**Product**

A radio-controlled tracked firefighting robot with a water cannon and a smoke-exhaust fan.

**Who needs it and why**
- Fire brigades working in tunnels, car parks and warehouses, where crews can't enter the heat and smoke.
- It goes in ahead of the crew, clears smoke, and brings water to the fire.

**What it must do**
- Move 60,000 m³/h of air, and carry at least 250 L/min of water mist in that air.
- Throw a jet of 80 L/s at 10 bar at the nozzle.
- Aim jet and air from 5° below level to 35° above, and to any side.
- Stand firm on level ground with full jet and full fan together.
- Drive at 4 km/h and push rubble or cars aside with 15 kN.
- Clear obstacles 150 mm high under the hull.
- Run for 2 hours at full power without taking on energy.
- Show the operator a live picture, also through smoke.

**Limits**
- Length 3.3 m and width 1.7 m, over everything.
- Travelling height 2.45 m, with jet and air aimed level.
- Dry mass 3.0 t.

**It must fit**
- Two 80 mm fire hoses from a fire engine, at up to 12 bar.
- A lorry bed, lashed down to hold 0.8 g forward.

**Environment**
- Radiant heat, soot, falling water and debris. It has to keep its own skin cool.

**Safety**
- One action by radio, or at the machine, stops drive, fan, jet and mist. A lost radio link does the same.
- Openings at the fan inlet follow ISO 13857.

**Volume**
- 30 a year.

# The design

**What the jet does to a 2.6 t machine**

At 10 bar water leaves at 45 m/s, so 80 L/s pushes back with 80 × 45 = 3.6 kN. The air adds about 0.9 kN (20 kg/s at 43 to 50 m/s). I plan for 2,600 kg, or 25.5 kN. The other loads are 15 kN on the blade and 0.8 g on the lashings.

**Diesel and oil, or batteries**

The fan shaft alone takes 33 kW, and driving takes 22 kW. Two hours at 62 kW is 124 kWh, or about 830 kg of cells at 150 Wh/kg. A 62 kW diesel weighs 285 kg, and its 52 L tank lasts nearly 3 hours at 18 L/h. Diesel wins.

The fan sits in a part that tilts, so a shaft drive would have to cross the pivot. Oil crosses it in hoses. One pump stack on the flywheel serves tracks, fan and cylinders. Fan and full travel together ask for more than 62 kW after losses, so the controller strokes the pumps back when engine speed droops.

**One tilting duct, aimed sideways by the tracks**

A turntable would need a slewing ring, a swivel for 80 L/s and rotary oil joints, all adding height. The tracks can turn the robot instead. At a friction of 0.7, turning on the spot takes 0.7 × 25.5 × 1.11 / 4 = 5 kN m. The drives give 8.5 kN × 1.15 m = 9.8 kN m, and the rest is for dragging hoses.

The monitor rides on the duct, so one tilt axis aims water and air. A separate monitor low on the nose would about halve the jet's rocking moment, but needs its own powered elevation and room on the nose, where the cooling air and the blade's rods pass. I accept the higher line of force.

**An air path the motor can feed**

Air flows at 16.7 m³/s. The narrowest place is the 654 mm bore at the mist ring: 50 m/s, 1.5 kPa, 25 kW. A 600 mm throat would need 59 m/s and 35 kW in the air alone, which is all the 35 kW motor has. At 2,900 rpm and 110 N m the motor gives 33 kW, leaving 8 kW for losses. The pump supplies 100 L/min against the motor's 93.

Nine blades run 4 mm inside a 764 mm barrel. If the robot spins on the spot with the fan running, the rotor resists with 0.54 kg m² × 304 rad/s × 2.26 rad/s = 370 N m. A bought spindle unit with taper roller bearings takes that, not the motor. At 270 blades a year I choose investment castings in A356, with only the foot machined. Two dowels hold each blade's pitch.

The barrel is 6 mm S355 because it bears pivots and cylinders. Cone and mouth guide air and carry only the outlet sleeve and the guard, so they are spun from 3 mm sheet.

**Holding and tilting the duct**

Two 40 mm bore cylinders tilt the duct from −10° to +40° and bottom at both ends. Their shortest lever is 134 mm, at −10°. There they push with 4.4 kN m at a 130 bar relief and pull with 4.3 kN m at 210 bar. The jet acts 452 mm above the pivot and tips the nozzle up with 1.6 kN m. Lowering against it leaves 2.7 kN m. The estimated 275 kg of duct and water resist that only from behind the pivot, where the duct ends after 0.42 m, so they take 1.1 kN m at most. A counterbalance valve and hose-burst valves hold the load.

The uprights are 20 mm plate with a rolled outer rib. The 40 mm pins carry about 16 kN on a 20 mm lever, or 51 MPa. They run in spherical bearings, since two weldments never line up exactly. At −10° the lip under the outlet clears the hood by about 70 mm; a lower pivot would use that up.

**Tracks that can shove**

Each drive gives 1,700 N m at a 0.2 m radius, so the pair pushes 17 kN; at 62 rpm that is 4.7 km/h. Full reverse torque of 2,900 N m loads an idler with 2 × 14.5 = 29 kN. The recoil spring, compressed 48 mm at about 630 N/mm, holds 30 kN. That margin is thin, and less than such springs vary, so before release the spring needs more preload or the reverse torque a lower limit. It yields another 30 mm when a stone gets in. Letting out grease moves the idler back 60 mm for a track change.

With the blade on the ground, 15 kN acts 328 mm below its pivot, which is 4.9 kN m. On a 94 mm lever each cylinder holds 26 kN, or 177 bar on its rod side. The cutting edge is bolted on and made of 450 HB steel.

**A hull for thirty a year**

Thirty a year pays for no press tools. The hull is laser-cut, folded plate, welded. Two 100 mm box tubes pass through it to the track frames and see 14 MPa at rest (0.92 kN m each on 66,700 mm³). Side panels and deck are punched on a turret press, which also forms louvres and treads. Straight round shells are rolled, tapered and domed ones are spun, and round fittings are turned.

**Water through a moving joint**

All 80 L/s in one 79 mm pipe would run at 16 m/s and cost 1.3 bar per velocity head. Two lines run at 8 m/s and 0.33 bar, so the 2 bar between inlet and nozzle covers at most six such heads. The lift, the shared tube and the 70 mm neck at the nozzle take part of it. Each line has its own valve, riser and braided hose, with swivels at both ends so the tilt turns the hose more than it bends it. Thirty nozzles of 10 L/min feed the mist. The deck rails are spray pipes that cool the skin.

**Stops, leads and hoses**

One hard-wired loop runs through three stop buttons, the radio's stop contacts and a controller output. Opening it centres the pumps, closes the brakes, shuts jets and mist, and stops the engine. Lamps and cooling spray stay on. Leads leave the control box by glands, five of them to sealed junction boxes. The duct's oil, mist and signal lines pass the deck in grommets and follow the jet hoses in loose straps.

**Building and servicing it**

Frame and running gear come first, then blade, water manifold, power pack, tanks and electrics. Top frame, panels, deck, hood and tail close the body. The duct is built on a bench, hoisted between the uprights, shimmed and pinned. Later, two deck hatches open over the machinery, a door over the instruments, and two covers over batteries and air cleaner.

**Check against the brief**

- Air, 60,000 m³/h: to be tested. It needs about 75% efficiency from blades to throat, which has to be worked out with mesh and vanes before release.
- Mist: 300 L/min by nozzle rating; to be tested.
- Jet: the nozzle is rated for 80 L/s, but 10 bar there isn't shown. Line losses have to be summed, and bores widened if they pass 2 bar, then to be tested.
- Elevation: met, −10° to +40°.
- Aim to any side: to be tested with charged hoses.
- Firm on level ground: to be tested. Jet and fan rock it back with 9.0 kN m, so its centre of mass must lie 0.35 m ahead of the last roller. I estimate a factor of 1.3. It slides back only where friction is under 0.18 (4.5 / 25.5), as on ice. Facing up a slope of roughly 10° that is gone, so before that the controller halts the tracks by the frame's inclinometer until the jet's motorised valves, which take seconds, have shut, and it keeps them shut on anything steeper; the fan alone rocks it back with only 1.5 kN m. The angle has to be worked out from the measured centre of mass, and steep ramps lose the jet.
- Speed: met, 4.7 km/h.
- Push: drive and blade meet 15 kN, but the ground must give a friction of 0.59. Missed on slippery floors. Even at the full 3.0 t it would take 0.51, so I ask the buyer: on which floors must the 15 kN hold?
- Hull clearance: met, 180 mm.
- Running time: met by calculation, nearly 3 hours.
- Live picture: daylight and thermal camera fitted; to be tested. In the middle of the hood it would stand at the edge of the air and mist with the duct level, and in them with the duct lower, so it stands on the left, 540 mm off the middle. With the duct 5° down its head is centred 614 mm from the duct's axis. The air leaves with a radius of 353 mm and widens by about 1 in 5, to 440 mm at the head. The head takes 114 mm, which leaves 60 mm; at 10° down hardly any is left. Over work lamp and blade it sees the floor from about 0.4 m ahead of the blade. Some 0.8 m ahead of the camera the mist spreads into its straight view, and the test must show what can be seen then. If that is too little, the camera needs another place.
- Size: met, 2.93 × 1.53 m, and 2.21 m high with the duct level. At +40° it reaches 2.80 m.
- Mass: 2.6 t estimated; to be weighed.
- Lashing: to be tested with slanting chains. A straight pull of 10.2 kN on a 64 mm lever puts 240 MPa in the 24 mm eye of S355. Slant adds to that, so the chains' angles have to be reckoned in first.
- Hose connections: met, two 80 mm couplings. At 12 bar the header's flat 8 mm caps see 101 MPa (1.24 × 1.2 × 66² / 8²), under half their yield. A 14 bar relief valve lets out shut-in water that warms.
- Skin cooling: to be tested, once the buyer has named the heat flux and the spray is worked out for it.
- Soot, falling water and debris: not shown. Engine and cooler have to be worked out for hot smoke; camera and hoses still need guards against debris, which the model doesn't have yet.
- Stops: provided as asked; to be tested.
- Fan inlet: met. The 27 mm mesh openings call for 120 mm, and the nearest moving part, the smooth spinning dome, is 139 mm away. Openings of 37 mm would call for 200 mm, which the blades keep but the dome misses by 61 mm. The denser mesh costs the fan a little pressure.

The cut-off on slopes is the controller's work and has no shape in the model that follows. It holds up the release until its angle is set and tried.

design.py (build123d, millimetres) builds the pieces and their assembly, and ends with product, the parts list, where each made piece names the folder of its shop programs. Its other words: bodies: what moves as one, the first standing still; joins: how the copies of a body hold; joints: a tree, each at 0 in the pose drawn; stops: copies that meet at the end of a range; loops: pins that close a linkage; couples: gears, screws, belts and cables; springs: their two ends; cables: drawn only; order: each copy with the way it comes from, and how far; show: about six seconds of the product at work; digs: goes into the ground; carries: the load of its use; yearly: how many are made in a year; spec: the ratings, loads, sizes and flows of such a product; drives: what moves each axis; tools: tool points with their payload. Part 1 of 7:

FILE: design.py
"""Tracked smoke-exhaust and firefighting robot, 60,000 m3/h, diesel-hydraulic. The nose points to -x; the robot's left is -y."""
from collections import namedtuple
from functools import cache
from math import acos, asin, atan2, cos, degrees, dist, hypot, radians, sin, sqrt, tan

from build123d import *


SIDES = (-1, 1)  # left, right
CLEAR = {3: 3.4, 4: 4.5, 5: 5.5, 6: 6.6, 8: 9, 10: 11, 12: 13.5, 16: 18, 20: 22}  # ISO 273 clearance holes
CLEAR_COARSE = {5: 5.8, 6: 7}  # ISO 273 coarse series, for the side panels, whose screws stand up to 2,300 apart
WELD_PLAY = 0.4  # of a hole round what is welded into it
LEAD_IN = 0.8
EDGE_BREAK = 0.3  # the cut edges of sheet and plate are brushed round by so much; they are drawn square
TAPPING_CORE = 3.3  # for an ST4.2 screw
SEAM_ARC = 359.95  # a rolled shell, less its butt seam

# Tracks and running gear
TRACK_Y, TRACK_W, TRACK_LINKS = 575, 250, 86
CARCASS_T, CORD_DEPTH, TRACK_T = 22, 20, 40
HORN_H, HORN_T, TOOTH_WINDOW, TOOTH_WINDOW_L = 22, 19, 32, 37
DRIVE, IDLER, WHEEL_R, WHEEL_T = (807, 340), (-803, 318), 180, 25
SPROCKET_TEETH, TOOTH_H = 24, 20
ROLLER_R, ROLLER_PITCH, ROLLER_WAIST = 75, 278, 76
ROLLERS = [(k * ROLLER_PITCH, TRACK_T + ROLLER_R) for k in range(-2, 3)]
CARRIER, CARRIER_R = (-14, 467), 45
AXLE_D, AXLE_END_D, AXLE_END_L, AXLE_TAP, IDLER_HUB_D = 45, 30, 9, 28, 90
AXLE_PLAY, AXLE_SEAT = 0.6, AXLE_END_D + 0.4  # between the plates, and of the slots that bear the shafts' ends
BEAM_GAP, BEAM_T, BEAM_LOW, BEAM_TOP = 170, 10, 90, 410
BEAM_IN, BEAM_OUT = TRACK_Y - BEAM_GAP / 2 - BEAM_T, TRACK_Y + BEAM_GAP / 2 + BEAM_T
BEAM_NOSE = [(-800, BEAM_TOP, 40), (-880, 370), (-880, 266), (-700, 130), (-620, BEAM_LOW), (620, BEAM_LOW)]
BEAM_COVER_L, BEAM_COVER_T, BEAM_COVER_Z = 1120, 6, (205, 394)
FORK_L, FORK_GAP, FORK_TIP, FORK_TAPER = 230, 40, 20, 90  # the covers' prongs on both sides of the idler
MOTOR_SPIGOT, MOTOR_PCD, HUB_D, HUB_PCD, DRIVE_BOLTS = 165, 192, 190, 215, 8
SPROCKET_SEAT = (BEAM_GAP - WHEEL_T) / 2
YOKE_GAP, YOKE_T, YOKE_L, YOKE_BACK_T, YOKE_NOSE = 148, 10, 245, 20, 40
SLIDE_L, SLIDE_H, SLIDE_T, SLIDE_SCREW, RECOIL = 120, 40, 12, (56, 0), 30
TAKE_UP = 60  # the idler goes back so far when the grease is let out, and can go 25 further forward as the track wears
SPRING_D, SPRING_WIRE, SPRING_L, SPRING_FREE, SPRING_COILS = 140, 28, 340, 388, 7
SPRING_X = IDLER[0] + YOKE_L + YOKE_BACK_T
ADJUSTER_D, ADJUSTER_L, ADJUSTER_FLANGE_T, ADJUSTER_TAP, PLUNGER_D, PLUNGER_L = 80, 140, 25, 30, 45, 132
ADJUSTER_FLOOR = ADJUSTER_TAP + 8 - ADJUSTER_L
ABUTMENT_X, ABUTMENT_T = SPRING_X + SPRING_L + ADJUSTER_FLOOR + TAKE_UP + PLUNGER_L, 20
GUIDE_D, GUIDE_WALL, GUIDE_L, TENSION_ROD_HOLE = 76, 4, SPRING_L - ADJUSTER_L - RECOIL, 20.5
SKIRT_Y, SKIRT_T = 697, 3
SKIRT_BOLTS = [(x, z) for x in (-548, 548) for z in (198, 365)]
ACCESS, ACCESS_WINDOW, ACCESS_PITCH, ACCESS_T = (-175, 330), (116, 86), 140, 1.5
CLINCH_D = 6.4  # the hole of an M5 self-clinching nut
EYE_X, EYE_Z, EYE_LEAN, EYE_SPAN, EYE_D, EYE_LEG = 610, 188, 27, 100, 24, 34
EYE_BLOCK_W, EYE_BLOCK_T = 54, 20

# Frame
TUB_Y, TUB_T, FLOOR_T, CLEARANCE = 422, 8, 6, 180
BOW_X, BOW_T, BOW_LOW = -930, 10, 280
STERN_X, STERN_T, STERN_LOW = 1245, 8, 470
KEEL = [(BOW_X, BOW_LOW), (-830, CLEARANCE), (930, CLEARANCE), (STERN_X, STERN_LOW)]
FENDER_Z, FENDER_T = 636, 8
CROSS_TUBES, CROSS_W, BOX_WALL, BOX_R = [(-565, 250), (520, 250)], 100, 6, 12
RAM_BEAM_W = 80
MOTOR_WAY, MOTOR_COLLAR_T = MOTOR_PCD + 40, 6
FRAME_Y, FRAME_T, FRAME_INSET = 689, 6, 7
RIBS, RIB_W, RIB_T, RIB_FLANGE, RIB_SCREW = [(-574, -1), (-6, 1), (720, 1)], 266, 8, 76, (54, 75)
RIB_Y = FRAME_Y - RIB_W / 2
TOP_T, TOP_SINK, TOP_OPENINGS, TOP_OPENING_W = 12, 2.24 * 8, [(-600, 185), (373, 870)], 660
STRINGER_X, STRINGER_Y, STRINGER_L, STRINGER_W, STRINGER_H = 395, (440, 565), 630, 20, 40
BEARER_L, BEARER_W, BEARER_T, MOUNT_Y, MOUNT_D, MOUNT_H = 960, 80, 20, 280, 75, 50
BEARER_X = -25
BAR_D, COVER_SCREW_Y = 25, (-600, -200, 200, 600)
BULKHEAD_T, BULKHEAD_TOP, BULKHEAD_FLANGE, BULKHEAD_WINDOW, BULKHEAD_WINDOW_Z = 3, 978, 25, (450, 480), 586
AIR_HOSE_D, AIR_BORE = 70, 60  # the clean-air hose, and the spigots of cleaner and turbocharger that it is clipped on
BULKHEAD_WAYS = {AIR_HOSE_D: [(-265, 900)], 12: [(-402, 598), (372, 335), (402, 335)], 6: [(-404, 570)]}  # y and z, by the hose's diameter
FOAM_W, TANK_SEAL_H, AIR_SLOT = 25, 30, (20, 180)  # the foam is squeezed by about 30%

# Body
DECK_Z, DECK_T, DECK_FRONT, DECK_REAR, DECK_DROP, BODY_Y = 985, 3, -660, 930, 48, 700
TOP_Z = DECK_Z - DECK_T - TOP_T
DECK_SEAM_Y, DECK_SEAM = 360, 1  # each sheet lies within the width of the punch press
DECK_STRIP = (207, 351)  # it stays on, with its valve, when the two hatches are lifted
HATCH_RIBS, HATCH_RIB_H, HATCH_RIB_T = (-441, -225, -9, 567, 711), 40, 8
PANEL_T, COVER_T, CHEEK_W = 2, 2, 45
PANEL_Y = FRAME_Y + FRAME_T + PANEL_T
COVER_Y = PANEL_Y + 0.5
HOOD_R, HOOD_FROM, HOOD_TO = 1250, -10.5, -37.9  # degrees from upright, negative toward the nose
HOOD = (DECK_FRONT - HOOD_R * sin(radians(HOOD_FROM)), DECK_Z - HOOD_R * cos(radians(HOOD_FROM)), HOOD_R)
TAIL_R = 325
TAIL = (DECK_REAR, DECK_Z - TAIL_R, TAIL_R)
COVER_BARS = [(HOOD, -11.3), (HOOD, -36.5), (TAIL, 30), (TAIL, 74)]
ARCH = [(-1097, 501), (-915, 628, 300), (925, 628, 120), (1045, 532, 300), (1101, 441), (1299, 486), (1296, 626)]
LIFT_HOLE, LIFT_HOLE_D = (1258, 563), 26
SCREW_PITCH = 216
PANEL_SCREWS = [(-1094, 531), (-959, 623), *[(-742 + k * SCREW_PITCH, 651) for k in range(8)], (976, 622), (1112, 466), (1218, 493), (1218, 638)]
DECK_SCREWS = [(-630 + k * SCREW_PITCH, 958) for k in range(8)]
NOSE_X, NOSE_T, NOSE_RETURN, NOSE_LOW, NOSE_TOP = -1200, 3, 40, 548, 738
NOSE_Y = FRAME_Y + FRAME_T + NOSE_T
NOSE_SCREWS = [(-1176, 584), (-1176, 709)]
LOUVRE_W, LOUVRE_H, LOUVRE_PITCH, LOUVRE_TOP = 28, 9, 35, 897
LOUVRE_ROWS = [  # from x to x, row by row from the top
    [(-761, -680), (783, 888)],
    [(-874, -830), (-800, -680), (783, 888), (937, 1063)],
    [(-950, -830), (937, 1108)],
    [(-1020, -976), (-950, -830), (937, 1132)],
    [(-1078, -985), (-950, -830), (937, 1151)],
    [(-950, -830), (-800, -680), (783, 888), (937, 1160)],
    [(-1140, -985), (-724, -680), (844, 888), (965, 1168)],
    [(-1140, -985), (1030, 1172)],
    [(-1070, -1000), (1062, 1174)],
    [(1092, 1176)],
]
LOUVRES = [(x0, x1, LOUVRE_TOP - k * LOUVRE_PITCH) for k, row in enumerate(LOUVRE_ROWS) for x0, x1 in row]
SIDE_LOUVRES = {-1: LOUVRES, 1: [(x0, x1, z) for x0, x1, z in LOUVRES if x1 < -960 or x0 > 900]}  # on the right, a cover and the switches take the place of some
TREAD_L, TREAD_EDGE_L, TREAD_W, TREAD_H, TREAD_PITCH = 46, 22, 5, 1.5, 72
BLUE_LAMP, RED_LAMP, LAMP_STUD = (-736, 807), (833, 807), 12
GRILLE_AT, GRILLE_ARC, GRILLE_L, GRILLE_T = -14.25, 4.1, 1120, 1.5
GRILLE_SCREWS = [(GRILLE_AT + a, y) for a in (-1.1, 1.1) for y in (-545, 0, 545)]
STACK_X, STACK_Y, STACK_D, STACK_WALL, STACK_LOW, STACK_TOP = -840, 380, 102, 2, 889, 1085
CAP_SCREW = 15  # below the top of the stack
INTAKE_D, INTAKE_SEAL_D, INTAKE_SEAL_T, INTAKE_SEAL_SET = 76, 130, 20, 14  # the air cleaner's inlet, and the foam round it, free and squeezed
INTAKE_SEAT = STACK_LOW - STACK_WALL - INTAKE_SEAL_SET
WORK_LAMP_AT, WORK_LAMP_Y = -32.5, 480
LAMP_WASHER_T, LAMP_WASHER_SET = 3, 2.4  # free and squeezed
CAMERA_X, CAMERA_Y, CAMERA_Z, CAMERA_PCD, CAMERA_FOOT, CAMERA_AXIS, CAMERA_BALL = -930, -540, 950, 182, 10, 280, 104  # beside the stream of air and mist
SHELF_W, SHELF_T = 216, 6
RAIL_Y, RAIL_D, RAIL_WALL, RAIL_LIFT, HOOD_RAIL_LIFT, RAIL_KNEE = 665, 20, 2, 42, 50, 200
RAIL_TEES, TEE_GAP, RAIL_END, HOOD_RAIL_TO, TAIL_RAIL_TO = (-630, 895), 3, 32, -34.2, 72
MID_TEE_X, RAIL_ELBOW_R = 658, 24
DECK_POSTS, HOOD_POSTS, TAIL_POSTS = (-543, 22, 587), (-15.8, -28.7, -33), (12, 54, 66)
DOOR, DOOR_W, DOOR_H, DOOR_DEPTH, DOOR_T, DOORWAY = (358, 802), 684, 266, 16, 1.5, (630, 224)
BATTERY_WAY, BATTERY_COVER_SCREWS = (DOORWAY[0], 240), [(x, z) for x in (-330, 330) for z in (-105, -35, 35, 105)]  # opposite the door
WINDOW_X, WINDOW_W, WINDOW_H, GLASS_T, TRIM_T, DOOR_SEAL_T = -46, 412, 192, 4, 2, 20
HINGE_X, HINGE_Y, HINGE_RISE, DOOR_SWING = -350, 76, 21, 120  # from the door's middle
HINGE_FOOT_SCREWS, HINGE_LEAF_SCREWS, HINGE_T = [(-18, -17), (-18, 17)], [(28, 0), (52, 0)], 4
LATCH_X, LATCH_STUD, LATCH_SQUARE = 299, 16, 8
CAM_W, CAM_T, CAM_LAND, CAM_RAMP = 28, 6, 0.5, 18

# Duct: u runs along its axis from the pivot toward the inlet, w upward
PIVOT, TILT = (437, 1642), 28.5
BARREL_R, BARREL_FROM, BARREL_TO = 388, -380, 256
BARREL_T, SPUN_T = 6, 3  # the barrel bears the trunnions and the cylinders; cone and mouth only guide air
CONE_R, CONE_FROM, CONE_BORE, CONE_CORNER = 358, -655, 706, 8
CONE_FLANGE_R, CONE_FLANGE_T, CONE_FLANGE_BORE, SCALLOP = 384, 8, 717.8, (440, 148)  # the scallop, its height and diameter, clears the nozzle
FLARE_R, MOUTH_R, BELL_BORE, BELL_TUCK = 90, 512, 766, 8
FLARE_U = BARREL_TO + sqrt((BELL_TUCK + SPUN_T) ** 2 - (BELL_BORE / 2 - BARREL_R + BELL_TUCK + SPUN_T) ** 2)
MOUTH_U = FLARE_U + FLARE_R + SPUN_T
SLEEVE_R, SLEEVE_T, SLEEVE_L, SLEEVE_RING_T, SLEEVE_PCD, SLEEVE_SCREWS, BEAD_D = 355, 2, 416, 4, 744, 12, 8
OUTLET_U, BEAD_R = CONE_FROM - SLEEVE_L, SLEEVE_R - SLEEVE_T / 2
LIP_L, LIP_W, LIP_H, LIP_T = 550, 80, 36, 2
GUARD_R, GUARD_DEPTH, GUARD_T, GUARD_RING_T, GUARD_PCD, GUARD_SCREWS = 482, 54, 2, 3, 996, 8
MESH_PITCH, MESH_WIRE = 30, 3  # over 120 from the fan's dome, as ISO 13857 asks of this mesh
MIST_U, MIST_FEED = -970, 52
MIST_W, MIST_L, MIST_WALL, MIST_NOZZLES, MIST_PORT, MIST_BOSS_D, MIST_BOSS_H = 25, 40, 3, 30, 8, 16, 12
MIST_R = SLEEVE_R - SLEEVE_T - (MIST_W + WELD_PLAY / 2) / 2
RING_STOP_U, RING_STOP_AT = MIST_U + MIST_L / 2 + 2.2, 112  # two screws in the sleeve stop the mist ring for welding
FAIRING_L, FAIRING_T, FAIRING_BORE = 70, 1.5, 654
FEED_D, FEED_WALL, FEED_L, FEED_HOLE, COLLAR_D, COLLAR_H = 27, 3, 36, 50, 58, 20
G34, G34_PITCH, G34_GRIP = 26.4, 1.814, 14  # ISO 228 G3/4
MIST_ELBOW, OIL_ELBOW = (16, 26, 62), (12, 24, 62)  # neck, radius and reach
OIL_U, OIL_FEED = -183, 86
PORT_THREAD, PORT_BORE, PORT_GRIP = 27, 16, 16  # M27 x 2 to ISO 9974: the stud seals on the port's flat face
STANDPIPE_D, STANDPIPE_FLATS, STANDPIPE_FROM, STANDPIPE_TO, STANDPIPE_SEAL_T = 36, 32, 60, 428, 2
FLATS_L, FLATS_R = 30, 4  # from the standpipe's end, and their run-out
BUSH_D, BUSH_H = 56, 10
BUSH_THREAD, BUSH_PITCH, BUSH_L, BUSH_PLAY, BUSH_HOLE = 45, 1.5, 20, 0.2, 48
BUSH_NUT_D, BUSH_NUT_H = 65, 10  # KM 9 to DIN 981
CONE_THREAD, CONE_THREAD_L, CONE_MOUTH, CONE_TUBE, CONE_DEPTH = 30, 16, 22.9, 20, 10.5  # 24 degree cone to ISO 8434-1, size 20 S
DRAIN_AT, UNION_D, UNION_OUT = 62, 18, 24  # the fan motor's case drain
SENSOR_U, SENSOR_AT, SENSOR_PITCH, PAD_T = -342, -84, 50, 8
TRUNNION_Y, TRUNNION_W, TRUNNION_T, TRUNNION_FOOT, TRUNNION_TOP = 505, 128, 6, 120, 72
TRUNNION_D, TRUNNION_END, TRUNNION_SPIGOT, PIVOT_PIN_D = 80, 529, 40, 40
BALL_SEAT, BALL_D, BALL_W, BALL_RACE_W = 62, 53, 28, 22  # GE 40 to ISO 12240-1
BALL_SEAT_DEPTH = (BALL_W + BALL_RACE_W) / 2
ROD_EYE, EAR_H, SHELF_L = (-233, -60), 40, 110
GUSSET_U, GUSSET_T = (-275, -230), 8
POD_R, POD_T, POD_FROM, POD_TO, MOTOR_PLATE_T, POD_RING_T = 136, 3, -250, 68, 12, 8
VANES, VANE_T, VANE_FROM, VANE_TO = 7, 4, -140, 60
VANE_INLET, VANE_NOSE, VANE_BEND, VANE_ASIDE = 24, 50, 200, 9  # the nose is bent to meet the swirl
FAN_SPIGOT, FAN_PCD, FAN_SHAFT, KEY_W, KEY_H, KEY_L = 100, 125, 40, 12, 8, 36  # ISO 3019-2 flange and DIN 6885 key
KEY_SEAT, KEYWAY_TOP = 15, 23.3  # from the axis
SPINDLE_CASE_L, SPINDLE_D, MOTOR_FLANGE_T, MOTOR_SPLINE, MOTOR_SPLINE_L = 110, 55, 18, 30, 45
HUB_U, HUB_L, HUB_WEB, HUB_FLAT, HUB_POCKET, HUB_WASHER_T = 100, 84, 50, 135, 220, 6
FAN_BLADES, FAN_R, CHORD, ROOT_PITCH, BLADE_TWIST = 9, 378, 130, 46, 22
BLADE_SPAN = FAN_R - HUB_FLAT + 1
FOOT_D, FOOT_T, FOOT_PITCH, BLADE_NECK = 80, 16, 54, 48
DOWEL_D, DOWEL_L, DOWEL_IN_HUB, DOWEL_PITCH, BALANCE_DEPTH = 6, 20, 12, 56, 20
DOWEL_SLIP_D = 6.05  # the dowels are tight in the hub and slip into the blade, whose pitch they hold within 0.1 degree
DOME_R, DOME_T, DOME_RIM, DOME_PCD, DOME_H, DOME_VENT, DOME_SCREWS = 108, 2, 133, 248, 90, 10, 3

# Monitor
MONITOR_U, MONITOR_W, MONITOR_DROOP = 39, 452, 1
MONITOR_D, MONITOR_WALL, MONITOR_L, TEE_L, STUB_L, ADAPTER_L = 108, 4, 440, 105, 85, 20
MONITOR_TUBE_WALL, ADAPTER_BORE = 6, 70
FLANGE_D, FLANGE_PCD, FLANGE_BOLTS, FLANGE_T, GASKET_T = 200, 160, 8, 20, 2  # EN 1092-1 DN80 PN16
GASKET_SQUEEZED = 0.85 * GASKET_T
SADDLE_Y, SADDLE_T, SADDLE_U, SADDLE_RIBS = 40, 6, (-375, -80), (-365, -210)
NOZZLE_L, NOZZLE_R, NOZZLE_TRAVEL, NOZZLE_BELLY = 635, 67, 40, 72
HOSE_D, HOSE_RISE, HOSE_LEAN, ELBOW_R, HEAD_NECK, HEAD_REACH, FOOT_REACH = 98, 8, 55, 76, 44, 180, 190
HEAD_TURN = 60  # the hose leaves outward, and passes beside the rim of the mouth
SWIVEL_Z, SWIVEL_SOCKET, SWIVEL_REACH, FOOT_NECK = 988, 28, 120, 14
HEAD_SEAT, SWIVEL_PLAY = 6, 0.1
SWIVEL_TURN = {"hose head": -1.2, "hose foot": 0.85}  # degrees for each degree of tilt

# Uprights, cylinders and pins
UPRIGHT_Y, UPRIGHT_T, UPRIGHT_FOOT, UPRIGHT_FOOT_T = 535, 20, (640, 565), 15
UPRIGHT_H = PIVOT[1] - DECK_Z - UPRIGHT_FOOT_T
UPRIGHT_BOLTS = [(x, y) for x in (-70, 70) for y in (-48, 48)]
SPINE_R, SPINE_T, SPINE_X, SPINE_ARC, SPINE_W = 1270, 10, 208, 26, (60, 14)
KEEPER_AT, KEEPER_T, KEEPER_STEP, KEEPER_BOLTS = -50, 8, 11, [(46, -20), (46, 20)]
KEEPER_SLOT, PIVOT_PIN_OUT = KEEPER_T + 0.3, 14
PIN_PLAY = 0.16  # 0.1 is left when a bush has closed in its seat
PIN_D, PIN_THREAD, PIN_HEAD, PIN_FLATS = 25, 20, (34, 6), 30
LUG_H, LUG_T, LUG_GAP, LUG_R = 97, 10, 32, 30
PIN_GRIP = LUG_GAP + 2 * LUG_T
RAM_WALL, RAM_ROD, RAM_L, RAM_GLAND, PISTON_L, RAM_PORTS, RAM_PORT_H = 7, 25, 485, 40, 30, (70, 115), 19
Ram = namedtuple("Ram", "bore shut stroke")
# The pistons bottom at both ends of the travel: the duct at -10 and +40 degrees, the blade on the ground and 9 short of the nose
TILT_SIZE, BLADE_SIZE = Ram(40, 528, 182), Ram(50, 548, 102)
TILT_RELIEF = 130  # bar, on the raising side: 4.4 kN m on the shortest lever, and 7.8 at most against a ceiling, which barrel and monitor bear
G14, G14_PITCH, G14_GRIP, BURST_VALVE_H = 13.2, 1.337, 11, 22  # ISO 228 G1/4
RAM_TEE_H, RAM_TEE_BRANCH = 38, (26, 0, 19)
CROSS_HOSE_BOW = 56  # slack for the 4% by which a hose may shorten under pressure
TILT_RAM, TILT_RAM_Y, RAM_FOOT_T = (-58, 1092), 466, 10
RAM_FOOT_BOLTS = [(x, y) for x in (-52, 52) for y in (-44, 44)]
DECK_VALVE_X, DECK_VALVE_H, DECK_VALVE_PITCH = 290, 50, 66
CLAMP_X, CLAMP_H, DECK_PIPE_Y, DECK_PIPE_Z, DECK_PIPE_PITCH = 170, 36, 381, 22, 20

# Blade, from its pivot
BLADE_PIVOT = (BOW_X - BOW_T - LUG_H, 328)
BLADE_FACE = [(-222, 342), (-263, 359), (-358, 136), (-445, 8), (-512, -22)]
BLADE_W, BLADE_T, BLADE_BEND, BLADE_RIB_T = 1400, 6, 14, 10
ARM_Y, ARM_T, ARM_BUSH_D = 330, 25, 32
EDGE_W, EDGE_T, EDGE_LAND, EDGE_FROM, EDGE_BOLT_AT, EDGE_BOLT_Y = 100, 10, 2, 12, 46, [k * 180 - 630 for k in range(8)]
BLADE_RAM, BLADE_RAM_Y, BLADE_LUG_AT, BLADE_BEAM_W = (-690, 500), 220, 150, 60
BULKHEAD_X = BLADE_RAM[0] + LUG_H + RAM_BEAM_W

# Power pack
CRANK, ENGINE_FEET, COOLER_X, MOUNT_FOOT_T = (380, 440), (-200, 250), -447, 12
COOLER_T, COOLER_FEET, SHROUD_L = 90, (-15, 110), 41
COOLING_FAN_X = -742  # from the flywheel housing's face: the blades run 24 behind the core, half inside the shroud
MOUNT_X = [COOLER_X + x for x in COOLER_FEET]
ENGINE_MOUNT_L, ENGINE_MOUNT_W, ENGINE_MOUNT_PITCH, ENGINE_MOUNT_BASE_T, ENGINE_MOUNT_CAP, ENGINE_MOUNT_TAP = 183, 75, 140, 4, (100, 36), 24
ENGINE_MOUNT_SCREW_X = [x + s * ENGINE_MOUNT_PITCH / 2 for x in ENGINE_FEET for s in SIDES]
COOLANT_STUBS = [(-650, 190, 380), (-690, 205, -60)]
ENGINE_SENDERS = [(-400, -135, 200), (-330, -180, 0), (-50, -230, 0)]  # coolant temperature, oil pressure and speed
MOUNT_Z = CLEARANCE + FLOOR_T + BEARER_T
BELL_D, BELL_PILOT, BELL_PCD, BELL_BOLTS = 410, 362, 381, 12  # SAE 4 flywheel housing
PUMP_PLATE_T, PLATE_PILOT, PLATE_PILOT_H = 20, BELL_PILOT - 0.08, 5
VENT_PCD, VENTS = 300, 6  # they air the coupling
PUMP_SPIGOT, PUMP_PITCH, PUMP_FLANGE_T, PUMP_SHAFT = 101.6, 146, 14, 25  # SAE B pad
TRAVEL_PUMP_L, FAN_PUMP_L, GEAR_PUMP_L = 310, 170, 150
FAN_PUMP_H, STAY_BOLT_AT, STAY_PITCH = 180, 147, 44  # the fan pump's two support holes, from its flange
STAY_Y, STAY_T, STAY_ROOT, STAY_TIP, STAY_PLATE_T, STAY_FOOT_LOW, STAY_SADDLE = 54, 8, 90, 30, 12, 76, (140, 42)
CHARGE_FILTER, CHARGE_FILTER_D, CHARGE_FILTER_OUT = (560, 572), 80, 66
FLYWHEEL_DEPTH, COUPLING_D, COUPLING_PCD, COUPLING_BOLTS, COUPLING_T = 50, 263.5, 244.5, 6, 10  # SAE 8 flywheel
SILENCER, SILENCER_D, SILENCER_L, WALL_PITCH, WALL_FOOT_T = (540, -320, 455), 150, 300, 200, 8
SILENCER_EAR, LAGGING_T = 110, 15
DOWN_PIPE_BORE, DOWN_PIPE_WALL, DOWN_PIPE_SLEEVE = AIR_BORE, 2, 14  # it fits over the turbocharger's outlet and the silencer's inlet
SILENCER_INLET_AT, SILENCER_INLET_L, SILENCER_INLET_LEAN, SILENCER_INLET_WALL, SILENCER_THROAT_R = (10, 30), 120, 15, 1.5, 8
EXHAUST_D, EXHAUST_WALL, EXHAUST_RUN, EXHAUST_R, EXHAUST_BEND, EXHAUST_DIP, EXHAUST_TIP = 51, 2, 255, 125, 55, 24, 195
VALVE_BANK, VALVE_SECTIONS, OIL_FILTER, FILTER_PITCH = (560, 500), (-30, 30), (120, 570), 120
BRAKE_VALVE, BRAKE_FOOT_T = (790, 0), 10
AIR_CLEANER, AIR_CLEANER_PITCH, AIR_CLEANER_AXIS, AIR_CLEANER_H = (-800, 480), 200, 140, 245
FILTER_WAY, FILTER_WAY_D = (AIR_CLEANER[0], FENDER_Z + AIR_CLEANER_AXIS), 190
FILTER_COVER, FILTER_COVER_SCREWS = [(-112, -112, 12), (120, -112, 12), (120, 112, 12), (-112, 112, 100)], [(-90, -80), (90, -80), (100, 95), (-75, 75)]
TANK, TANK_L, TANK_W, TANK_H, TANK_T = (-290, 505), 492, 360, 310, 3
END_FOOT, END_FOOT_HOLE, END_FOOT_PITCH = 36, 23, 100
FILLER_Y, FILLER_THREAD, FILLER_NECK, FILLER_BOSS_D, FILLER_BOSS_H, PORT_BOSS_D = 75, 36, 50, 70, 16, 45
*TANK_PORTS, SUMP_PORT = [(x, -135) for x in (-180, -110, -40, 30, 100, 180)]
HAND_HOLE_Z, HAND_HOLE_D, HAND_RING_T, HAND_COVER_D, HAND_COVER_T, HAND_COVER_BOLTS = 135, 130, 12, 190, 5, 8
NIPPLE_H, SUCTION_ELBOW, SUCTION_BORE, SUCTION_D = 45, (16, 34, 75), 28, 42  # 1.0 m/s at the gear pump's 37.5 L/min
CHECK_VALVE_H, FUEL_COCK_H, FUEL_COIL, SUCTION_COCK_L = 42, 56, (-62, 0, 28), 105
G114, G114_GRIP = 41.9, 18  # ISO 228 G1 1/4

# Water manifold
HEADER, HEADER_D, HEADER_WALL, HEADER_L, HEADER_CAP_T = (1010, 587), 140, 4, 820, 8  # 29 over the gear pump, which moves on the engine's mounts
HEADER_EAR, HEADER_EAR_R, HEADER_SHIMS_D = (100, 0), 26, 30  # each cap is bolted to a side of the tub
WATER_BAR, WATER_RELIEF = 12, 14
PIPE_D, PIPE_WALL, PIPE_SET, INLET_Y, RISER_Y = 89, 5, 48, 250, 350
G3, G1, G_PITCH, G3_GRIP, G1_GRIP = 87.9, 33.2, 2.309, 25, 16  # ISO 228 pipe threads
INLET_L, NIPPLE_L, JET_VALVE_L = 228, 90, 170
JET_VALVE_Z = HEADER[1] + PIPE_SET + NIPPLE_L - G3_GRIP
RISER_Z = JET_VALVE_Z + JET_VALVE_L - G3_GRIP
RISER_L = SWIVEL_Z + G3_GRIP - RISER_Z
BRANCH_D, BRANCH_WALL, BRANCH_SET, BRANCH_L, BRANCH_Y = 34, 4, 62, 60, (-130, 0, 130)
BRANCH_TURN, BRANCH_OUTLET = (235, 0, 125), (50, 95)
LOW_BRANCH_Y = (-180, 180)  # under the header: the drain and the relief valve
MANIFOLD_PLATE_T, MANIFOLD_BOLTS = 12, [(y, z) for y in (-160, 160) for z in (-50, 50)]
TOW_Y, TOW_Z, TOW_T = TUB_Y + TUB_T / 2, 530, 20  # in line with the tub's sides

# Electrics
BOX, BOX_L, BOX_W, BOX_H, BOX_T, BOX_MOUTH = (373, -545), 520, 150, 280, 4, 160
FASCIA_Z, FASCIA_H, FASCIA_T = DOOR[1] - FENDER_Z, DOORWAY[1] - 12, 2  # the panel comes straight out through the door
BOX_LIPS = [FASCIA_Z + s * BOX_MOUTH / 2 for s in SIDES]
BOX_SEAL_T, BOX_SEAL_SET = 3, 2  # foam, free and squeezed
FASCIA_SCREWS = [(x, z) for x in (-235, 0, 235) for z in (-94, 94)]
BUTTON_DEPTH = 34
GLANDS, GLAND_THREAD = [(x, -95) for x in range(-225, 226, 50)], 20
BOARD_AT, BOARD_L, BOARD_W, BOARD_T, STANDOFF_D, STANDOFF_L = (110, 28), 220, 140, 1.6, 4.2, 12
BOARD_HOLES = [(x, y) for x in (-105, 0, 105) for y in (-65, 65)]
EDGE_PLUGS, OUTPUT_PLUGS = [(-98, -11), (-98, 11), (99, -38), (99, 40), (99, 0), (-88, -62)], [(x, y) for y in (62, -62) for x in (-52, 52)]
POWER_PEGS = [[(s * x, 3.2) for s in SIDES] for x in (6.2, 8)]  # of the Mega-Fit headers: two pins for the supply, four for the safety relay
MODULES = {"Radio receiver": (-190, 70), "Video transmitter": (-70, 70), "Fuse box": (-190, -20), "Safety relay": (-70, -20)}
MODULE_PITCH, MODULE_FOOT_T = 92, 3
DISPLAY_X, DISPLAY_PITCH, BUTTONS, BUTTON_THREAD = -135, 120, [(-15, 20), (-15, -45), (110, -35)], 22
ANTENNAS, ISOLATOR, CHARGING_SOCKET = [(s * 540, 600) for s in SIDES], (795, 725), (875, 725)
PANEL_STOP, SIDE_STOP, TAIL_STOP_AT = (200, 20), (-1090, 722), 20
BATTERIES, BATTERY_Y, BATTERY_SIZE, BATTERY_RODS, BATTERY_BAR_T = (235, 505), 555, (260, 173, 205), (90, 650), 6
POST_D, FUSE_STUD = 18, (0, -36, 44)
MAIN_FUSES, SLOPE_SENSOR, SENSOR_BOX = (684, 610), (850, -645), (60, 520)
JUNCTIONS = [(-790, -540), (860, -500), (860, 500)]
DECK_WAYS = {"mist": (898, 590, 44), "oil": (845, 550, 30), "lead": (822, 600, 6), "drain": (818, 505, 10)}  # x, y and the hose's diameter
DECK_WAY_SPOTS = {name: [(x, s * y) for s in SIDES if s > 0 or name != "drain"] for name, (x, y, _) in DECK_WAYS.items()}
GROMMET_WALL = 4


# ---------------------------------------------------------------- drawing aids

VIA = "via"
CUT = Mode.SUBTRACT
FROM_BASE = (Align.CENTER, Align.CENTER, Align.MIN)


def polar(r, angle, centre=(0, 0)):
    return centre[0] + r * cos(radians(angle)), centre[1] + r * sin(radians(angle))


def bolt_circle(d, count, start=0):
    return [polar(d / 2, start + 360 * k / count) for k in range(count)]


def pair(pitch, centre=(0, 0)):
    return [(centre[0] + s * pitch / 2, centre[1]) for s in SIDES]


def shifted(points, by):
    return [(x + by[0], y + by[1]) for x, y in points]


def at(origin, z=(0, 0, 1), x=None):
    return Plane(origin, x_dir=x, z_dir=z).location


def point(place, x=0, y=0, z=0):
    return (place * Pos(x, y, z)).position


def heading(place, x=0, y=0, z=0):
    return point(place, x, y, z) - place.position


def crest(cover, angle, lift=0):
    """The point (x, z) over the hood or the tail at that angle from upright."""
    return polar(cover[2] + lift, 90 - angle, cover)


def angle_at(cover, x, lift=0):
    return degrees(asin((x - cover[0]) / (cover[2] + lift)))


def radial(r, angle, y=0):
    """On a cover's round face, from its centre line: z points outward."""
    return Rot(0, angle, 0) * Pos(0, y, r)


def round_duct(r, angle, z=0):
    """On a shell that stands along z with its seam on +x, at that angle from the side opposite the seam: z points outward, x along the shell."""
    x, y = polar(1, 180 - angle)
    return at((r * x, r * y, z), (x, y, 0), (0, 0, 1))


def outline(points):
    """A face through corners (x, y), rounded corners (x, y, radius) and points (x, y, VIA) that an arc passes."""
    stops = []
    for before, (x, y, *how), after in zip([points[-1], *points], points, [*points[1:], points[0]]):
        here = Vector(x, y)
        if how and how[0] != VIA:
            a, b = ((Vector(p[:2]) - here).normalized() for p in (before, after))
            half, r = acos(a.dot(b)) / 2, how[0]
            stops += [(here + a * (r / tan(half)), False), (here + (a + b).normalized() * (r / sin(half) - r), True), (here + b * (r / tan(half)), False)]
        else:
            stops.append((here, bool(how)))
    edges = []
    for (before, _), (here, via), (after, arc_follows) in zip([stops[-1], *stops], stops, [*stops[1:], stops[0]]):
        if via:
            edges.append(Edge.make_three_point_arc(before, here, after))
        elif not arc_follows:
            edges.append(Edge.make_line(here, after))
    with BuildSketch(mode=Mode.PRIVATE) as face:
        add(Face(Wire(edges)))
    return face.sketch


def far_side(points, t):
    """The line that runs t to the left of a bent line."""
    normals = [Vector(a[1] - b[1], b[0] - a[0]).normalized() for a, b in zip(points, points[1:])]
    moved = [Vector(p) + (m + n) * (t / (1 + m.dot(n))) for p, m, n in zip(points, [normals[0], *normals], [*normals, normals[-1]])]
    return [(p.X, p.Y) for p in moved]


def folded(points, t, r):
    """The section of a folded sheet: one face follows the points, the metal lies to their left, and r is the inside radius."""
    left = [(b[0] - a[0]) * (c[1] - b[1]) > (b[1] - a[1]) * (c[0] - b[0]) for a, b, c in zip(points, points[1:], points[2:])]
    other = far_side(points, t)
    near = [points[0], *[(*p, r + t * turn) for p, turn in zip(points[1:], left)], points[-1]]
    far = [other[0], *[(*p, r + t * (not turn)) for p, turn in zip(other[1:], left)], other[-1]]
    return outline(near + far[::-1])


def band(outer, width, start, end):
    """Part of a ring, between two angles from +y toward +x."""
    middle, inner = (start + end) / 2, outer - width
    return outline([polar(outer, 90 - start), (*polar(outer, 90 - middle), VIA), polar(outer, 90 - end), polar(inner, 90 - end), (*polar(inner, 90 - middle), VIA), polar(inner, 90 - start)])


def eye(base, height, r):
    """A lug that tapers from its base to a round end about the origin."""
    touch = degrees(acos(r / hypot(base / 2, height)) - atan2(height, base / 2))
    return outline([(-base / 2, -height), (base / 2, -height), polar(r, touch), (0, r, VIA), polar(r, 180 - touch)])


def holes(d, points):
    with Locations(*points):
        Circle(d / 2, mode=CUT)


def windows(w, h, r, points):
    with Locations(*points):
        RectangleRounded(w, h, r, mode=CUT) if r else Rectangle(w, h, mode=CUT)


def pierce(d, places, reach=10):
    """Holes through one wall, each along the z of its place."""
    with Locations(*places):
        Cylinder(d / 2, 2 * reach, mode=CUT)


def turned(profile, mode=Mode.ADD):
    """A half section (radius, z), revolved about z."""
    revolve(Plane.XZ * outline(profile), Axis.Z, mode=mode)


def rolled(r, t, length):
    """A shell of that outer radius along z, with its seam on +x."""
    revolve(Plane.XZ * outline([(r - t, 0), (r, 0), (r, length), (r - t, length)]), Axis.Z, SEAM_ARC)


def tube(d, wall, length):
    Cylinder(d / 2, length, align=FROM_BASE)
    Cylinder(d / 2 - wall, length, align=FROM_BASE, mode=CUT)


def rod(d, start, end, mode=Mode.ADD):
    with Locations(at(start, Vector(end) - Vector(start))):
        Cylinder(d / 2, dist(tuple(start), tuple(end)), align=FROM_BASE, mode=mode)


def block(x, y, z, r=0, mode=Mode.ADD):
    """A box between those limits, its upright edges rounded."""
    corners = [(x[0], y[0]), (x[1], y[0]), (x[1], y[1]), (x[0], y[1])]
    extrude(Pos(0, 0, z[0]) * outline([(*p, r) if r else p for p in corners]), z[1] - z[0], mode=mode)


def hexagon(flats, z0, z1):
    extrude(Pos(0, 0, z0) * outline(bolt_circle(flats / cos(radians(30)), 6)), z1 - z0)


def elbow(d, z, r, mode=Mode.ADD, turn=90):
    """A turn from +z toward +x that starts at that height."""
    revolve(Face(Wire.make_circle(d / 2, Plane.XY.offset(z))), Axis((r, 0, z), (0, 1, 0)), turn, mode=mode)


def elbow_end(neck, r, reach, turn=90):
    """The mouth of an elbow that runs on straight for reach less r: z points out of it."""
    return Pos(r, 0, neck) * Rot(0, turn, 0) * Pos(-r, 0, reach - r)


def hose_tail(size, d, ferrule, bore, start):
    """A neck from that height, an elbow and a hose's ferrule, bored right through."""
    neck, r, reach = size
    for wide, wider, mode in ((d, ferrule, Mode.ADD), (bore, bore, CUT)):
        rod(wide, (0, 0, start), (0, 0, neck), mode)
        elbow(wide, neck, r, mode)
        rod(wider, (r, 0, neck + r), (reach, 0, neck + r), mode)


def bent_tube(d, wall, moves):
    """Tube or rod that starts along +x and bends toward +y. A move is a straight length, or (angle, radius)."""
    here, way, edges = (0, 0), 0, []
    for move in moves:
        if isinstance(move, tuple):
            angle, r = move
            centre = polar(r, way + 90, here)
            middle, end = (polar(r, way - 90 + angle * share, centre) for share in (0.5, 1))
            edges.append(Edge.make_three_point_arc(here, middle, end))
            way += angle
        else:
            end = polar(move, way, here)
            edges.append(Edge.make_line(here, end))
        here = end
    section = Face(Wire.make_circle(d / 2, Plane.YZ), [Wire.make_circle(d / 2 - wall, Plane.YZ)] if wall else [])
    sweep(section, Wire(edges))


# ---------------------------------------------------------------- running gear

WHEELS = [(DRIVE, WHEEL_R), (CARRIER, CARRIER_R), (IDLER, WHEEL_R), (ROLLERS[0], ROLLER_R), (ROLLERS[-1], ROLLER_R)]
# The way that the track faces on the run that leaves each wheel.
RUNS = [degrees(atan2(b[1] - a[1], b[0] - a[0]) - acos((ra - rb) / dist(a, b))) for (a, ra), (b, rb) in zip(WHEELS, [*WHEELS[1:], WHEELS[0]])]
WRAPS = [(centre, r, start, (end - start) % 360) for (centre, r), start, end in zip(WHEELS, [RUNS[-1], *RUNS], RUNS)]


def track_loop(depth):
    """All that the track encloses, out to that depth in its rubber."""
    return outline([p for c, r, a, wrap in WRAPS for p in (polar(r + depth, a, c), (*polar(r + depth, a + wrap / 2, c), VIA), polar(r + depth, a + wrap, c))])


def track_links():
    """A place on the track's inner face for each half pitch, x pointing outward; the first lies on a sprocket tooth."""
    arcs = [Edge.make_three_point_arc(*[polar(r + CORD_DEPTH, a + wrap * share, c) for share in (0, 0.5, 1)]) for c, r, a, wrap in WRAPS]
    edges = [e for arc, following in zip(arcs, [*arcs[1:], arcs[0]]) for e in (arc, Edge.make_line(arc @ 1, following @ 0))]
    step, along, places = sum(e.length for e in edges) / (2 * TRACK_LINKS), 0, []
    for edge in edges:
        while along < edge.length - 0.01:
            way = edge % (along / edge.length)
            places.append(Pos(edge @ (along / edge.length)) * Rot(0, 0, degrees(atan2(-way.X, way.Y))) * Pos(-CORD_DEPTH, 0, 0))
            along += step
        along -= edge.length
    return places


def make_track():
    links = track_links()
    with BuildPart() as track:
        with BuildSketch():
            add(track_loop(CARCASS_T))
            add(track_loop(0), mode=CUT)
        extrude(amount=TRACK_W / 2, both=True)
        for side, first in zip(SIDES, (1, 3)):
            lane = Plane.XY.offset(side * TOOTH_WINDOW / 2)
            with BuildSketch(lane):  # staggered tread bars
                with Locations(*links[first::4]):
                    Polygon((12, -44), (TRACK_T + 1, -22), (TRACK_T + 1, 22), (12, 44), align=None)
                add(track_loop(TRACK_T), mode=Mode.INTERSECT)
            extrude(amount=side * (TRACK_W - TOOTH_WINDOW) / 2)
            with BuildSketch(lane):  # guide horns of the steel links
                with Locations(*links[1::2]):
                    Polygon((-HORN_H, -6), (4, -14), (4, 14), (-HORN_H, 6), align=None)
            extrude(amount=side * HORN_T)
        with Locations(*links[::2]):
            Box(2 * TRACK_T, TOOTH_WINDOW_L, TOOTH_WINDOW - 2, mode=CUT)
        with Locations(*[link * Pos(0, 0, side * TRACK_W / 2) for link in links[::2] for side in SIDES]):  # flex grooves between the links
            Box(10, 7, 80, mode=CUT)
    return track.part


def axle_slot(depth):
    """A round seat at the origin for a shaft's end, open toward -y, with a lead-in at an edge that lies so far away."""
    r = AXLE_SEAT / 2
    return outline([(r, 0), (0, r, VIA), (-r, 0), (-r, 4 - depth), (-r - 3, -depth), (r + 3, -depth), (r, 4 - depth)])


def beam_features():
    """The slots of the idler and of the rollers, alike in both plates of a track frame."""
    with Locations(IDLER):
        SlotCenterToCenter(2 * (SLIDE_L - YOKE_NOSE + TAKE_UP), SLIDE_H + 0.6, mode=CUT)
    add([Pos(x, z) * axle_slot(z - BEAM_LOW) for x, z in ROLLERS], mode=CUT)


def make_inner_track_plate():
    x, z = CARRIER
    with BuildPart() as plate:
        with BuildSketch():
            nose = [polar(125, -60, DRIVE), (*polar(125, 30, DRIVE), VIA), polar(125, 120, DRIVE)]
            ear = [(x + 70, BEAM_TOP), (x + 30, z + 28, 15), (x - 30, z + 28, 15), (x - 70, BEAM_TOP)]
            add(outline([*BEAM_NOSE, *nose, (680, BEAM_TOP), *ear]))
            beam_features()
            holes(AXLE_SEAT, [CARRIER])
            holes(CLEAR[12], shifted(bolt_circle(MOTOR_PCD, DRIVE_BOLTS), DRIVE))
            holes(MOTOR_SPIGOT + 0.4, [DRIVE])
        extrude(amount=BEAM_T)
    return plate.part


def make_outer_track_plate():
    with BuildPart() as plate:
        with BuildSketch():
            add(outline([*BEAM_NOSE, (690, 130), (690, BEAM_TOP)]))
            holes(2 * (WHEEL_R + TOOTH_H + 10), [DRIVE])
            beam_features()
            windows(*ACCESS_WINDOW, 10, [ACCESS, (ABUTMENT_X + 95, IDLER[1])])  # for the grease valve and for the plunger's bolt
        extrude(amount=BEAM_T)
    return plate.part

def make_beam_cover():  # its prongs are the flanges of the idler's guides, and take its side thrust
    end, y, r = BEAM_COVER_L / 2, BEAM_GAP / 2, FORK_GAP / 2
    tip = -end - FORK_L
    half = [(end, y), (tip, y), (tip, y - FORK_TIP), (tip + FORK_TAPER, r), (-end, r)]
    with BuildPart() as cover:
        extrude(outline([*half, (r - end, 0, VIA), *[(u, -v) for u, v in reversed(half)]]), BEAM_COVER_T)
    return cover.part


def make_spring_abutment():
    low, high = BEAM_COVER_Z[0] + BEAM_COVER_T - IDLER[1], BEAM_COVER_Z[1] - IDLER[1]
    with BuildPart() as plate:
        block((-BEAM_GAP / 2, BEAM_GAP / 2), (low, high), (0, ABUTMENT_T))
        Hole(CLEAR[12] / 2)
    return plate.part


def wheel_section(span, rim):
    """A wheel between shoulders that span apart, with its face seals' covers; rim: its outside, from the end to the middle."""
    end = span / 2 - 5
    half = [(AXLE_END_D / 2 + 0.05, end - 8), (AXLE_D / 2 + 0.05, end - 8), (AXLE_D / 2 + 0.05, end), (rim[0][0] - 3, end), (rim[0][0], end - 3), *rim]
    return half + [(x, -z, *how) for x, z, *how in reversed(half)]


def make_track_roller():
    with BuildPart() as roller:
        turned(wheel_section(BEAM_GAP, [(r, ROLLER_WAIST / 2) for r in (ROLLER_R, ROLLER_R - HORN_H - 3)]))
    return roller.part


def make_carrier_roller():
    with BuildPart() as roller:
        turned(wheel_section(BEAM_GAP, [(r, ROLLER_WAIST / 2) for r in (CARRIER_R, CARRIER_R - HORN_H - 1)]))
    return roller.part


def make_idler():
    with BuildPart() as idler:
        turned(wheel_section(YOKE_GAP, [(IDLER_HUB_D / 2, WHEEL_T / 2, 10), (WHEEL_R, WHEEL_T / 2)]))
        pierce(70, bolt_circle(220, 6), WHEEL_T)
    return idler.part


def axle_section(span):
    """Half of a wheel's shaft, from the middle: journal, seal collar, and an end that is tapped M12."""
    shoulder, collar, r = (span - AXLE_PLAY) / 2, span / 2 - 12.9, AXLE_END_D / 2
    end = shoulder + AXLE_END_L
    return [(r, collar), (AXLE_D / 2, collar), (AXLE_D / 2, shoulder - 2), (AXLE_D / 2 - 2, shoulder), (r, shoulder), (r, end - LEAD_IN), (r - LEAD_IN, end), (6, end), (6, end - AXLE_TAP), (0, end - AXLE_TAP)]


def make_wheel_shaft(span):
    half = axle_section(span)
    with BuildPart() as shaft:
        turned(half + [(x, -z) for x, z in reversed(half)])
    return shaft.part


def make_carrier_shaft():
    half = axle_section(BEAM_GAP)
    with BuildPart() as shaft:
        turned([*half[:4], (0, half[3][1])] + [(x, -z) for x, z in reversed(half)])
        hexagon(18, half[3][1], half[3][1] + 8)  # oil plug
    return shaft.part


def make_end_washer():
    with BuildPart() as washer:
        Cylinder(25, HUB_WASHER_T, align=FROM_BASE)
        Hole(CLEAR[12] / 2)
    return washer.part


def make_sprocket():
    flanks = [(WHEEL_R, -4), (WHEEL_R + TOOTH_H, -1.5), (WHEEL_R + TOOTH_H, 1.5), (WHEEL_R, 4)]
    pitch = 360 / SPROCKET_TEETH
    with BuildPart() as sprocket:
        with BuildSketch():
            add(outline([p for k in range(SPROCKET_TEETH) for p in (*[polar(r, k * pitch + a) for r, a in flanks], (*polar(WHEEL_R, (k + 0.5) * pitch), VIA))]))
            holes(HUB_D, [(0, 0)])
            holes(CLEAR[10], bolt_circle(HUB_PCD, DRIVE_BOLTS))
        extrude(amount=WHEEL_T)
    return sprocket.part


def make_travel_motor():
    with BuildPart() as case:
        turned([(0, -70), (74, -70), (MOTOR_SPIGOT / 2, -60), (MOTOR_SPIGOT / 2, 0), (108, 0), (108, 18), (50, 18), (50, 120), (0, 120)])
        block((-55, 55), (-45, 45), (-100, -70), 12)
        pierce(12, bolt_circle(MOTOR_PCD, DRIVE_BOLTS), 20)
    return case.part


def make_travel_hub():
    r = HUB_D / 2 - 0.15
    with BuildPart() as hub:
        flange = [(r, SPROCKET_SEAT - 16), (120, SPROCKET_SEAT - 16), (120, SPROCKET_SEAT), (r, SPROCKET_SEAT)]
        cover = [(r, 200, 5), (84, 200), (82, 194), (60, 194), (55, 204), (46, 204), (40, 197), (22, 197), (20, 203), (0, 203)]
        turned([(0, 120.1), (50.05, 120.1), (50.05, 18.1), (r, 18.1), *flange, *cover])
        pierce(10, [(x, y, SPROCKET_SEAT) for x, y in bolt_circle(HUB_PCD, DRIVE_BOLTS)], 20)
        with BuildSketch(Plane.XY.offset(194)):  # oil plugs
            with PolarLocations(71, 3):
                RegularPolygon(8, 6)
        extrude(amount=6)
    return hub.part


def make_yoke_arm():
    with BuildPart() as arm:
        extrude(outline([(-YOKE_NOSE, -35, 10), (YOKE_L, -35), (YOKE_L, 35), (-YOKE_NOSE, 35, 10)]), YOKE_T)
        extrude(Rot(0, 0, -90) * axle_slot(YOKE_NOSE), YOKE_T, mode=CUT)
        pierce(8, [SLIDE_SCREW], YOKE_T)
    return arm.part


def make_yoke_back():
    with BuildPart() as back:
        Box(YOKE_GAP + 2 * YOKE_T, SPRING_D, YOKE_BACK_T, align=FROM_BASE)
        Hole(TENSION_ROD_HOLE / 2)
    return back.part


def make_slide_block():
    with BuildPart() as slide:
        block((-YOKE_NOSE, SLIDE_L - YOKE_NOSE), (-SLIDE_H / 2, SLIDE_H / 2), (0, SLIDE_T), 5)
        Hole(CLEAR[12] / 2)
        pierce(CLEAR[8], [SLIDE_SCREW], SLIDE_T)
    return slide.part


def make_spring_guide():  # its end stops the recoil
    with BuildPart() as guide:
        tube(GUIDE_D, GUIDE_WALL, GUIDE_L)
    return guide.part


def make_recoil_spring():
    with BuildPart() as spring:
        tube(SPRING_D, SPRING_WIRE, SPRING_L)
    return spring.part


def make_track_adjuster():  # grease behind its plunger moves idler and spring as one, so the preload stays
    r, bore, valve = SPRING_D / 2, (PLUNGER_D + 0.1) / 2, ADJUSTER_FLANGE_T / 2
    nose = [(0, ADJUSTER_TAP - ADJUSTER_L), (10, ADJUSTER_TAP - ADJUSTER_L), (10, -ADJUSTER_L), (ADJUSTER_D / 2 - 1, -ADJUSTER_L), (ADJUSTER_D / 2, 3 - ADJUSTER_L)]
    with BuildPart() as adjuster:
        turned([*nose, (ADJUSTER_D / 2, 0), (r, 0), (r, ADJUSTER_FLANGE_T), (bore, ADJUSTER_FLANGE_T), (bore, ADJUSTER_FLOOR), (0, ADJUSTER_FLOOR)])
        with BuildSketch(Plane.YZ.offset(r - 2)):  # fill and release valve
            with Locations((0, valve)):
                RegularPolygon(9.5, 6, major_radius=False)
        extrude(amount=12)
        rod(7, (r, 0, valve), (r + 14, 0, valve))
    return adjuster.part


def make_adjuster_plunger():
    with BuildPart() as plunger:
        turned([(0, -PLUNGER_L), (PLUNGER_D / 2, -PLUNGER_L), (PLUNGER_D / 2, 0), (6, 0), (6, -AXLE_TAP), (0, -AXLE_TAP)])
    return plunger.part


def make_skirt():
    x = CARRIER[0]
    with BuildPart() as skirt:
        with BuildSketch():
            add(outline([(-853, 424, 15), (-910, 356, 15), (-910, 231, 10), (-612, 82, 30), (-562, 146), (566, 146), (600, 90, 20), (834, 180, 15), (830, 224, 15),
                         polar(114, -95, DRIVE), (*polar(114, -150, DRIVE), VIA), polar(114, 150, DRIVE), (708, 436, 18), (x + 64, 432), (x + 28, 390, 30), (x - 28, 390, 30), (x - 64, 432)]))
            for end in SIDES:
                with Locations((end * EYE_X, EYE_Z)):
                    SlotCenterToCenter(EYE_SPAN, EYE_D + 6, rotation=90 + end * EYE_LEAN, mode=CUT)
            windows(*ACCESS_WINDOW, 10, [ACCESS])
            holes(CLINCH_D, pair(ACCESS_PITCH, ACCESS))
            holes(CLEAR[10], SKIRT_BOLTS)
        extrude(amount=SKIRT_T)
    return skirt.part


def make_skirt_standoff():
    with BuildPart() as standoff:
        Cylinder(12.5, SKIRT_Y - BEAM_OUT, align=FROM_BASE)
        Hole(10 / 2)
    return standoff.part


def make_access_plate():
    with BuildPart() as plate:
        with BuildSketch():
            add(outline([(-66, -57, 5), (66, -57, 5), (83, 0, 20), (66, 57, 5), (-66, 57, 5), (-83, 0, 20)]))
            with GridLocations(64, 24, 2, 4):
                SlotOverall(32, 5, mode=CUT)
            with GridLocations(0, 24, 1, 3):
                SlotOverall(32, 5, mode=CUT)
            holes(CLEAR[5], pair(ACCESS_PITCH))
        extrude(amount=ACCESS_T)
    return plate.part


EYE_MOVES = [EYE_LEG, (180, EYE_SPAN / 2), EYE_LEG]


def make_lashing_eye():
    with BuildPart() as loop:
        bent_tube(EYE_D, 0, EYE_MOVES)
    return loop.part


def make_eye_block():  # holds the eye's legs right up to the skirt
    with BuildPart() as pad:
        with BuildSketch():
            SlotCenterToCenter(EYE_SPAN, EYE_BLOCK_W)
            holes(EYE_D + WELD_PLAY, pair(EYE_SPAN))
        extrude(amount=EYE_BLOCK_T)
    return pad.part


# ---------------------------------------------------------------- frame

EXHAUST_MOVES = [EXHAUST_RUN, (EXHAUST_BEND, EXHAUST_R), EXHAUST_TIP]
EXHAUST = Pos(SILENCER) * Pos(SILENCER_L / 2, 0, 0) * Rot(180 + EXHAUST_DIP, 0, 0)


def tub_side_outline():
    with BuildSketch(mode=Mode.PRIVATE) as side:
        add(outline([*KEEL, (STERN_X, FENDER_Z), (BOW_X, FENDER_Z)]))
        windows(CROSS_W + WELD_PLAY, CROSS_W + WELD_PLAY, BOX_R, CROSS_TUBES)
        holes(MOTOR_WAY, [DRIVE])
        holes(CLEAR[16], shifted([HEADER_EAR], HEADER))
    return side.sketch


def make_left_tub_side():
    corner = point(EXHAUST, EXHAUST_RUN + EXHAUST_R * tan(radians(EXHAUST_BEND / 2)))
    way = heading(EXHAUST, *polar(1, EXHAUST_BEND))
    crossing = corner + way * ((-TUB_Y - TUB_T / 2 - corner.Y) / way.Y)
    with BuildPart() as side:
        with BuildSketch():
            add(tub_side_outline())
            holes(EXHAUST_D + 33, [(crossing.X, crossing.Z)])
            holes(8, pair(WALL_PITCH, (SILENCER[0], SILENCER[2] + SILENCER_EAR)))
            holes(4, pair(MODULE_PITCH, SENSOR_BOX))
        extrude(amount=TUB_T)
    return side.part


def make_right_tub_side():
    with BuildPart() as side:
        with BuildSketch():
            add(tub_side_outline())
            holes(8, pair(WALL_PITCH, VALVE_BANK) + pair(FILTER_PITCH, OIL_FILTER))
        extrude(amount=TUB_T)
    return side.part


def make_motor_collar():  # braces the travel motor's plate against the track's pull, and keeps mud out of the tub
    with BuildPart() as collar:
        rolled(MOTOR_WAY / 2 + MOTOR_COLLAR_T, MOTOR_COLLAR_T, BEAM_IN - TUB_Y - TUB_T)
    return collar.part


def air_slots(place):
    with Locations(place):
        with GridLocations(AIR_SLOT[0] + 14, AIR_SLOT[1] + 20, 6, 4):
            Box(*AIR_SLOT, 20, mode=CUT)


def make_tub_floor():
    (x0, z0), (x1, z1) = KEEL[2:]
    with BuildPart() as floor:
        extrude(Plane.XZ * folded(KEEL, FLOOR_T, 8), TUB_Y, both=True)
        pierce(40, [(x, 0, CLEARANCE) for x in (-720, 0, 620)])  # drains
        pierce(8, [(x, y, CLEARANCE) for x, y in pair(FILTER_PITCH, BRAKE_VALVE)])
        air_slots(at((x1, 0, z1), (z0 - z1, 0, x1 - x0), (x1 - x0, 0, z1 - z0)) * Pos(-140, 0))  # cooling air outlet
    return floor.part


def make_bulkhead():  # parts the cooler's cold side from the engine bay
    low, neck = CLEARANCE + FLOOR_T, TANK[1] - TANK_W / 2 - 2
    with BuildPart() as wall:
        extrude(Plane.XZ * folded([(BULKHEAD_T, low), (BULKHEAD_T, BULKHEAD_TOP), (-BULKHEAD_FLANGE, BULKHEAD_TOP)], BULKHEAD_T, BULKHEAD_T), TUB_Y, both=True)
        with BuildSketch(Plane.YZ):
            with Locations((0, BULKHEAD_WINDOW_Z)):
                RectangleRounded(*BULKHEAD_WINDOW, 10)
            with Locations(*pair(2 * neck + TANK_W, (0, FENDER_Z - 2))):  # the tanks close the rest
                Rectangle(TANK_W, 2 * TANK_H, align=(Align.CENTER, Align.MIN))
            for d, spots in BULKHEAD_WAYS.items():
                with Locations(*spots):
                    Circle(d / 2 + GROMMET_WALL)
        extrude(amount=BULKHEAD_FLANGE, both=True, mode=CUT)
    return wall.part


def make_cooler_seal():
    w, h = BULKHEAD_WINDOW
    with BuildPart() as seal:
        with BuildSketch():
            Rectangle(w + 2 * FOAM_W, h + 2 * FOAM_W)
            windows(w, h, 0, [(0, 0)])
        extrude(amount=FOAM_W)
    return seal.part


def make_tank_seal():
    with BuildPart() as seal:
        Box(FOAM_W, TANK_W - 10, TANK_SEAL_H, align=FROM_BASE)
    return seal.part


def make_bow_plate():
    half = TUB_Y + TUB_T
    with BuildPart() as bow:
        with BuildSketch():
            add(outline([(-half, BOW_LOW), (half, BOW_LOW), (half, FENDER_Z), (-half, FENDER_Z)]))
            windows(BLADE_SIZE.bore + 2 * RAM_WALL + 20, 220, 20, pair(2 * BLADE_RAM_Y, (0, BLADE_RAM[1] - 15)))
        extrude(amount=BOW_T)
    return bow.part


def make_nose_floor():
    with BuildPart() as floor:
        block((NOSE_X + 10, BOW_X + 6), (-FRAME_Y, FRAME_Y), (0, NOSE_T))
        air_slots(Pos((NOSE_X + BOW_X) / 2, 0))  # cooling air inlet
    return floor.part
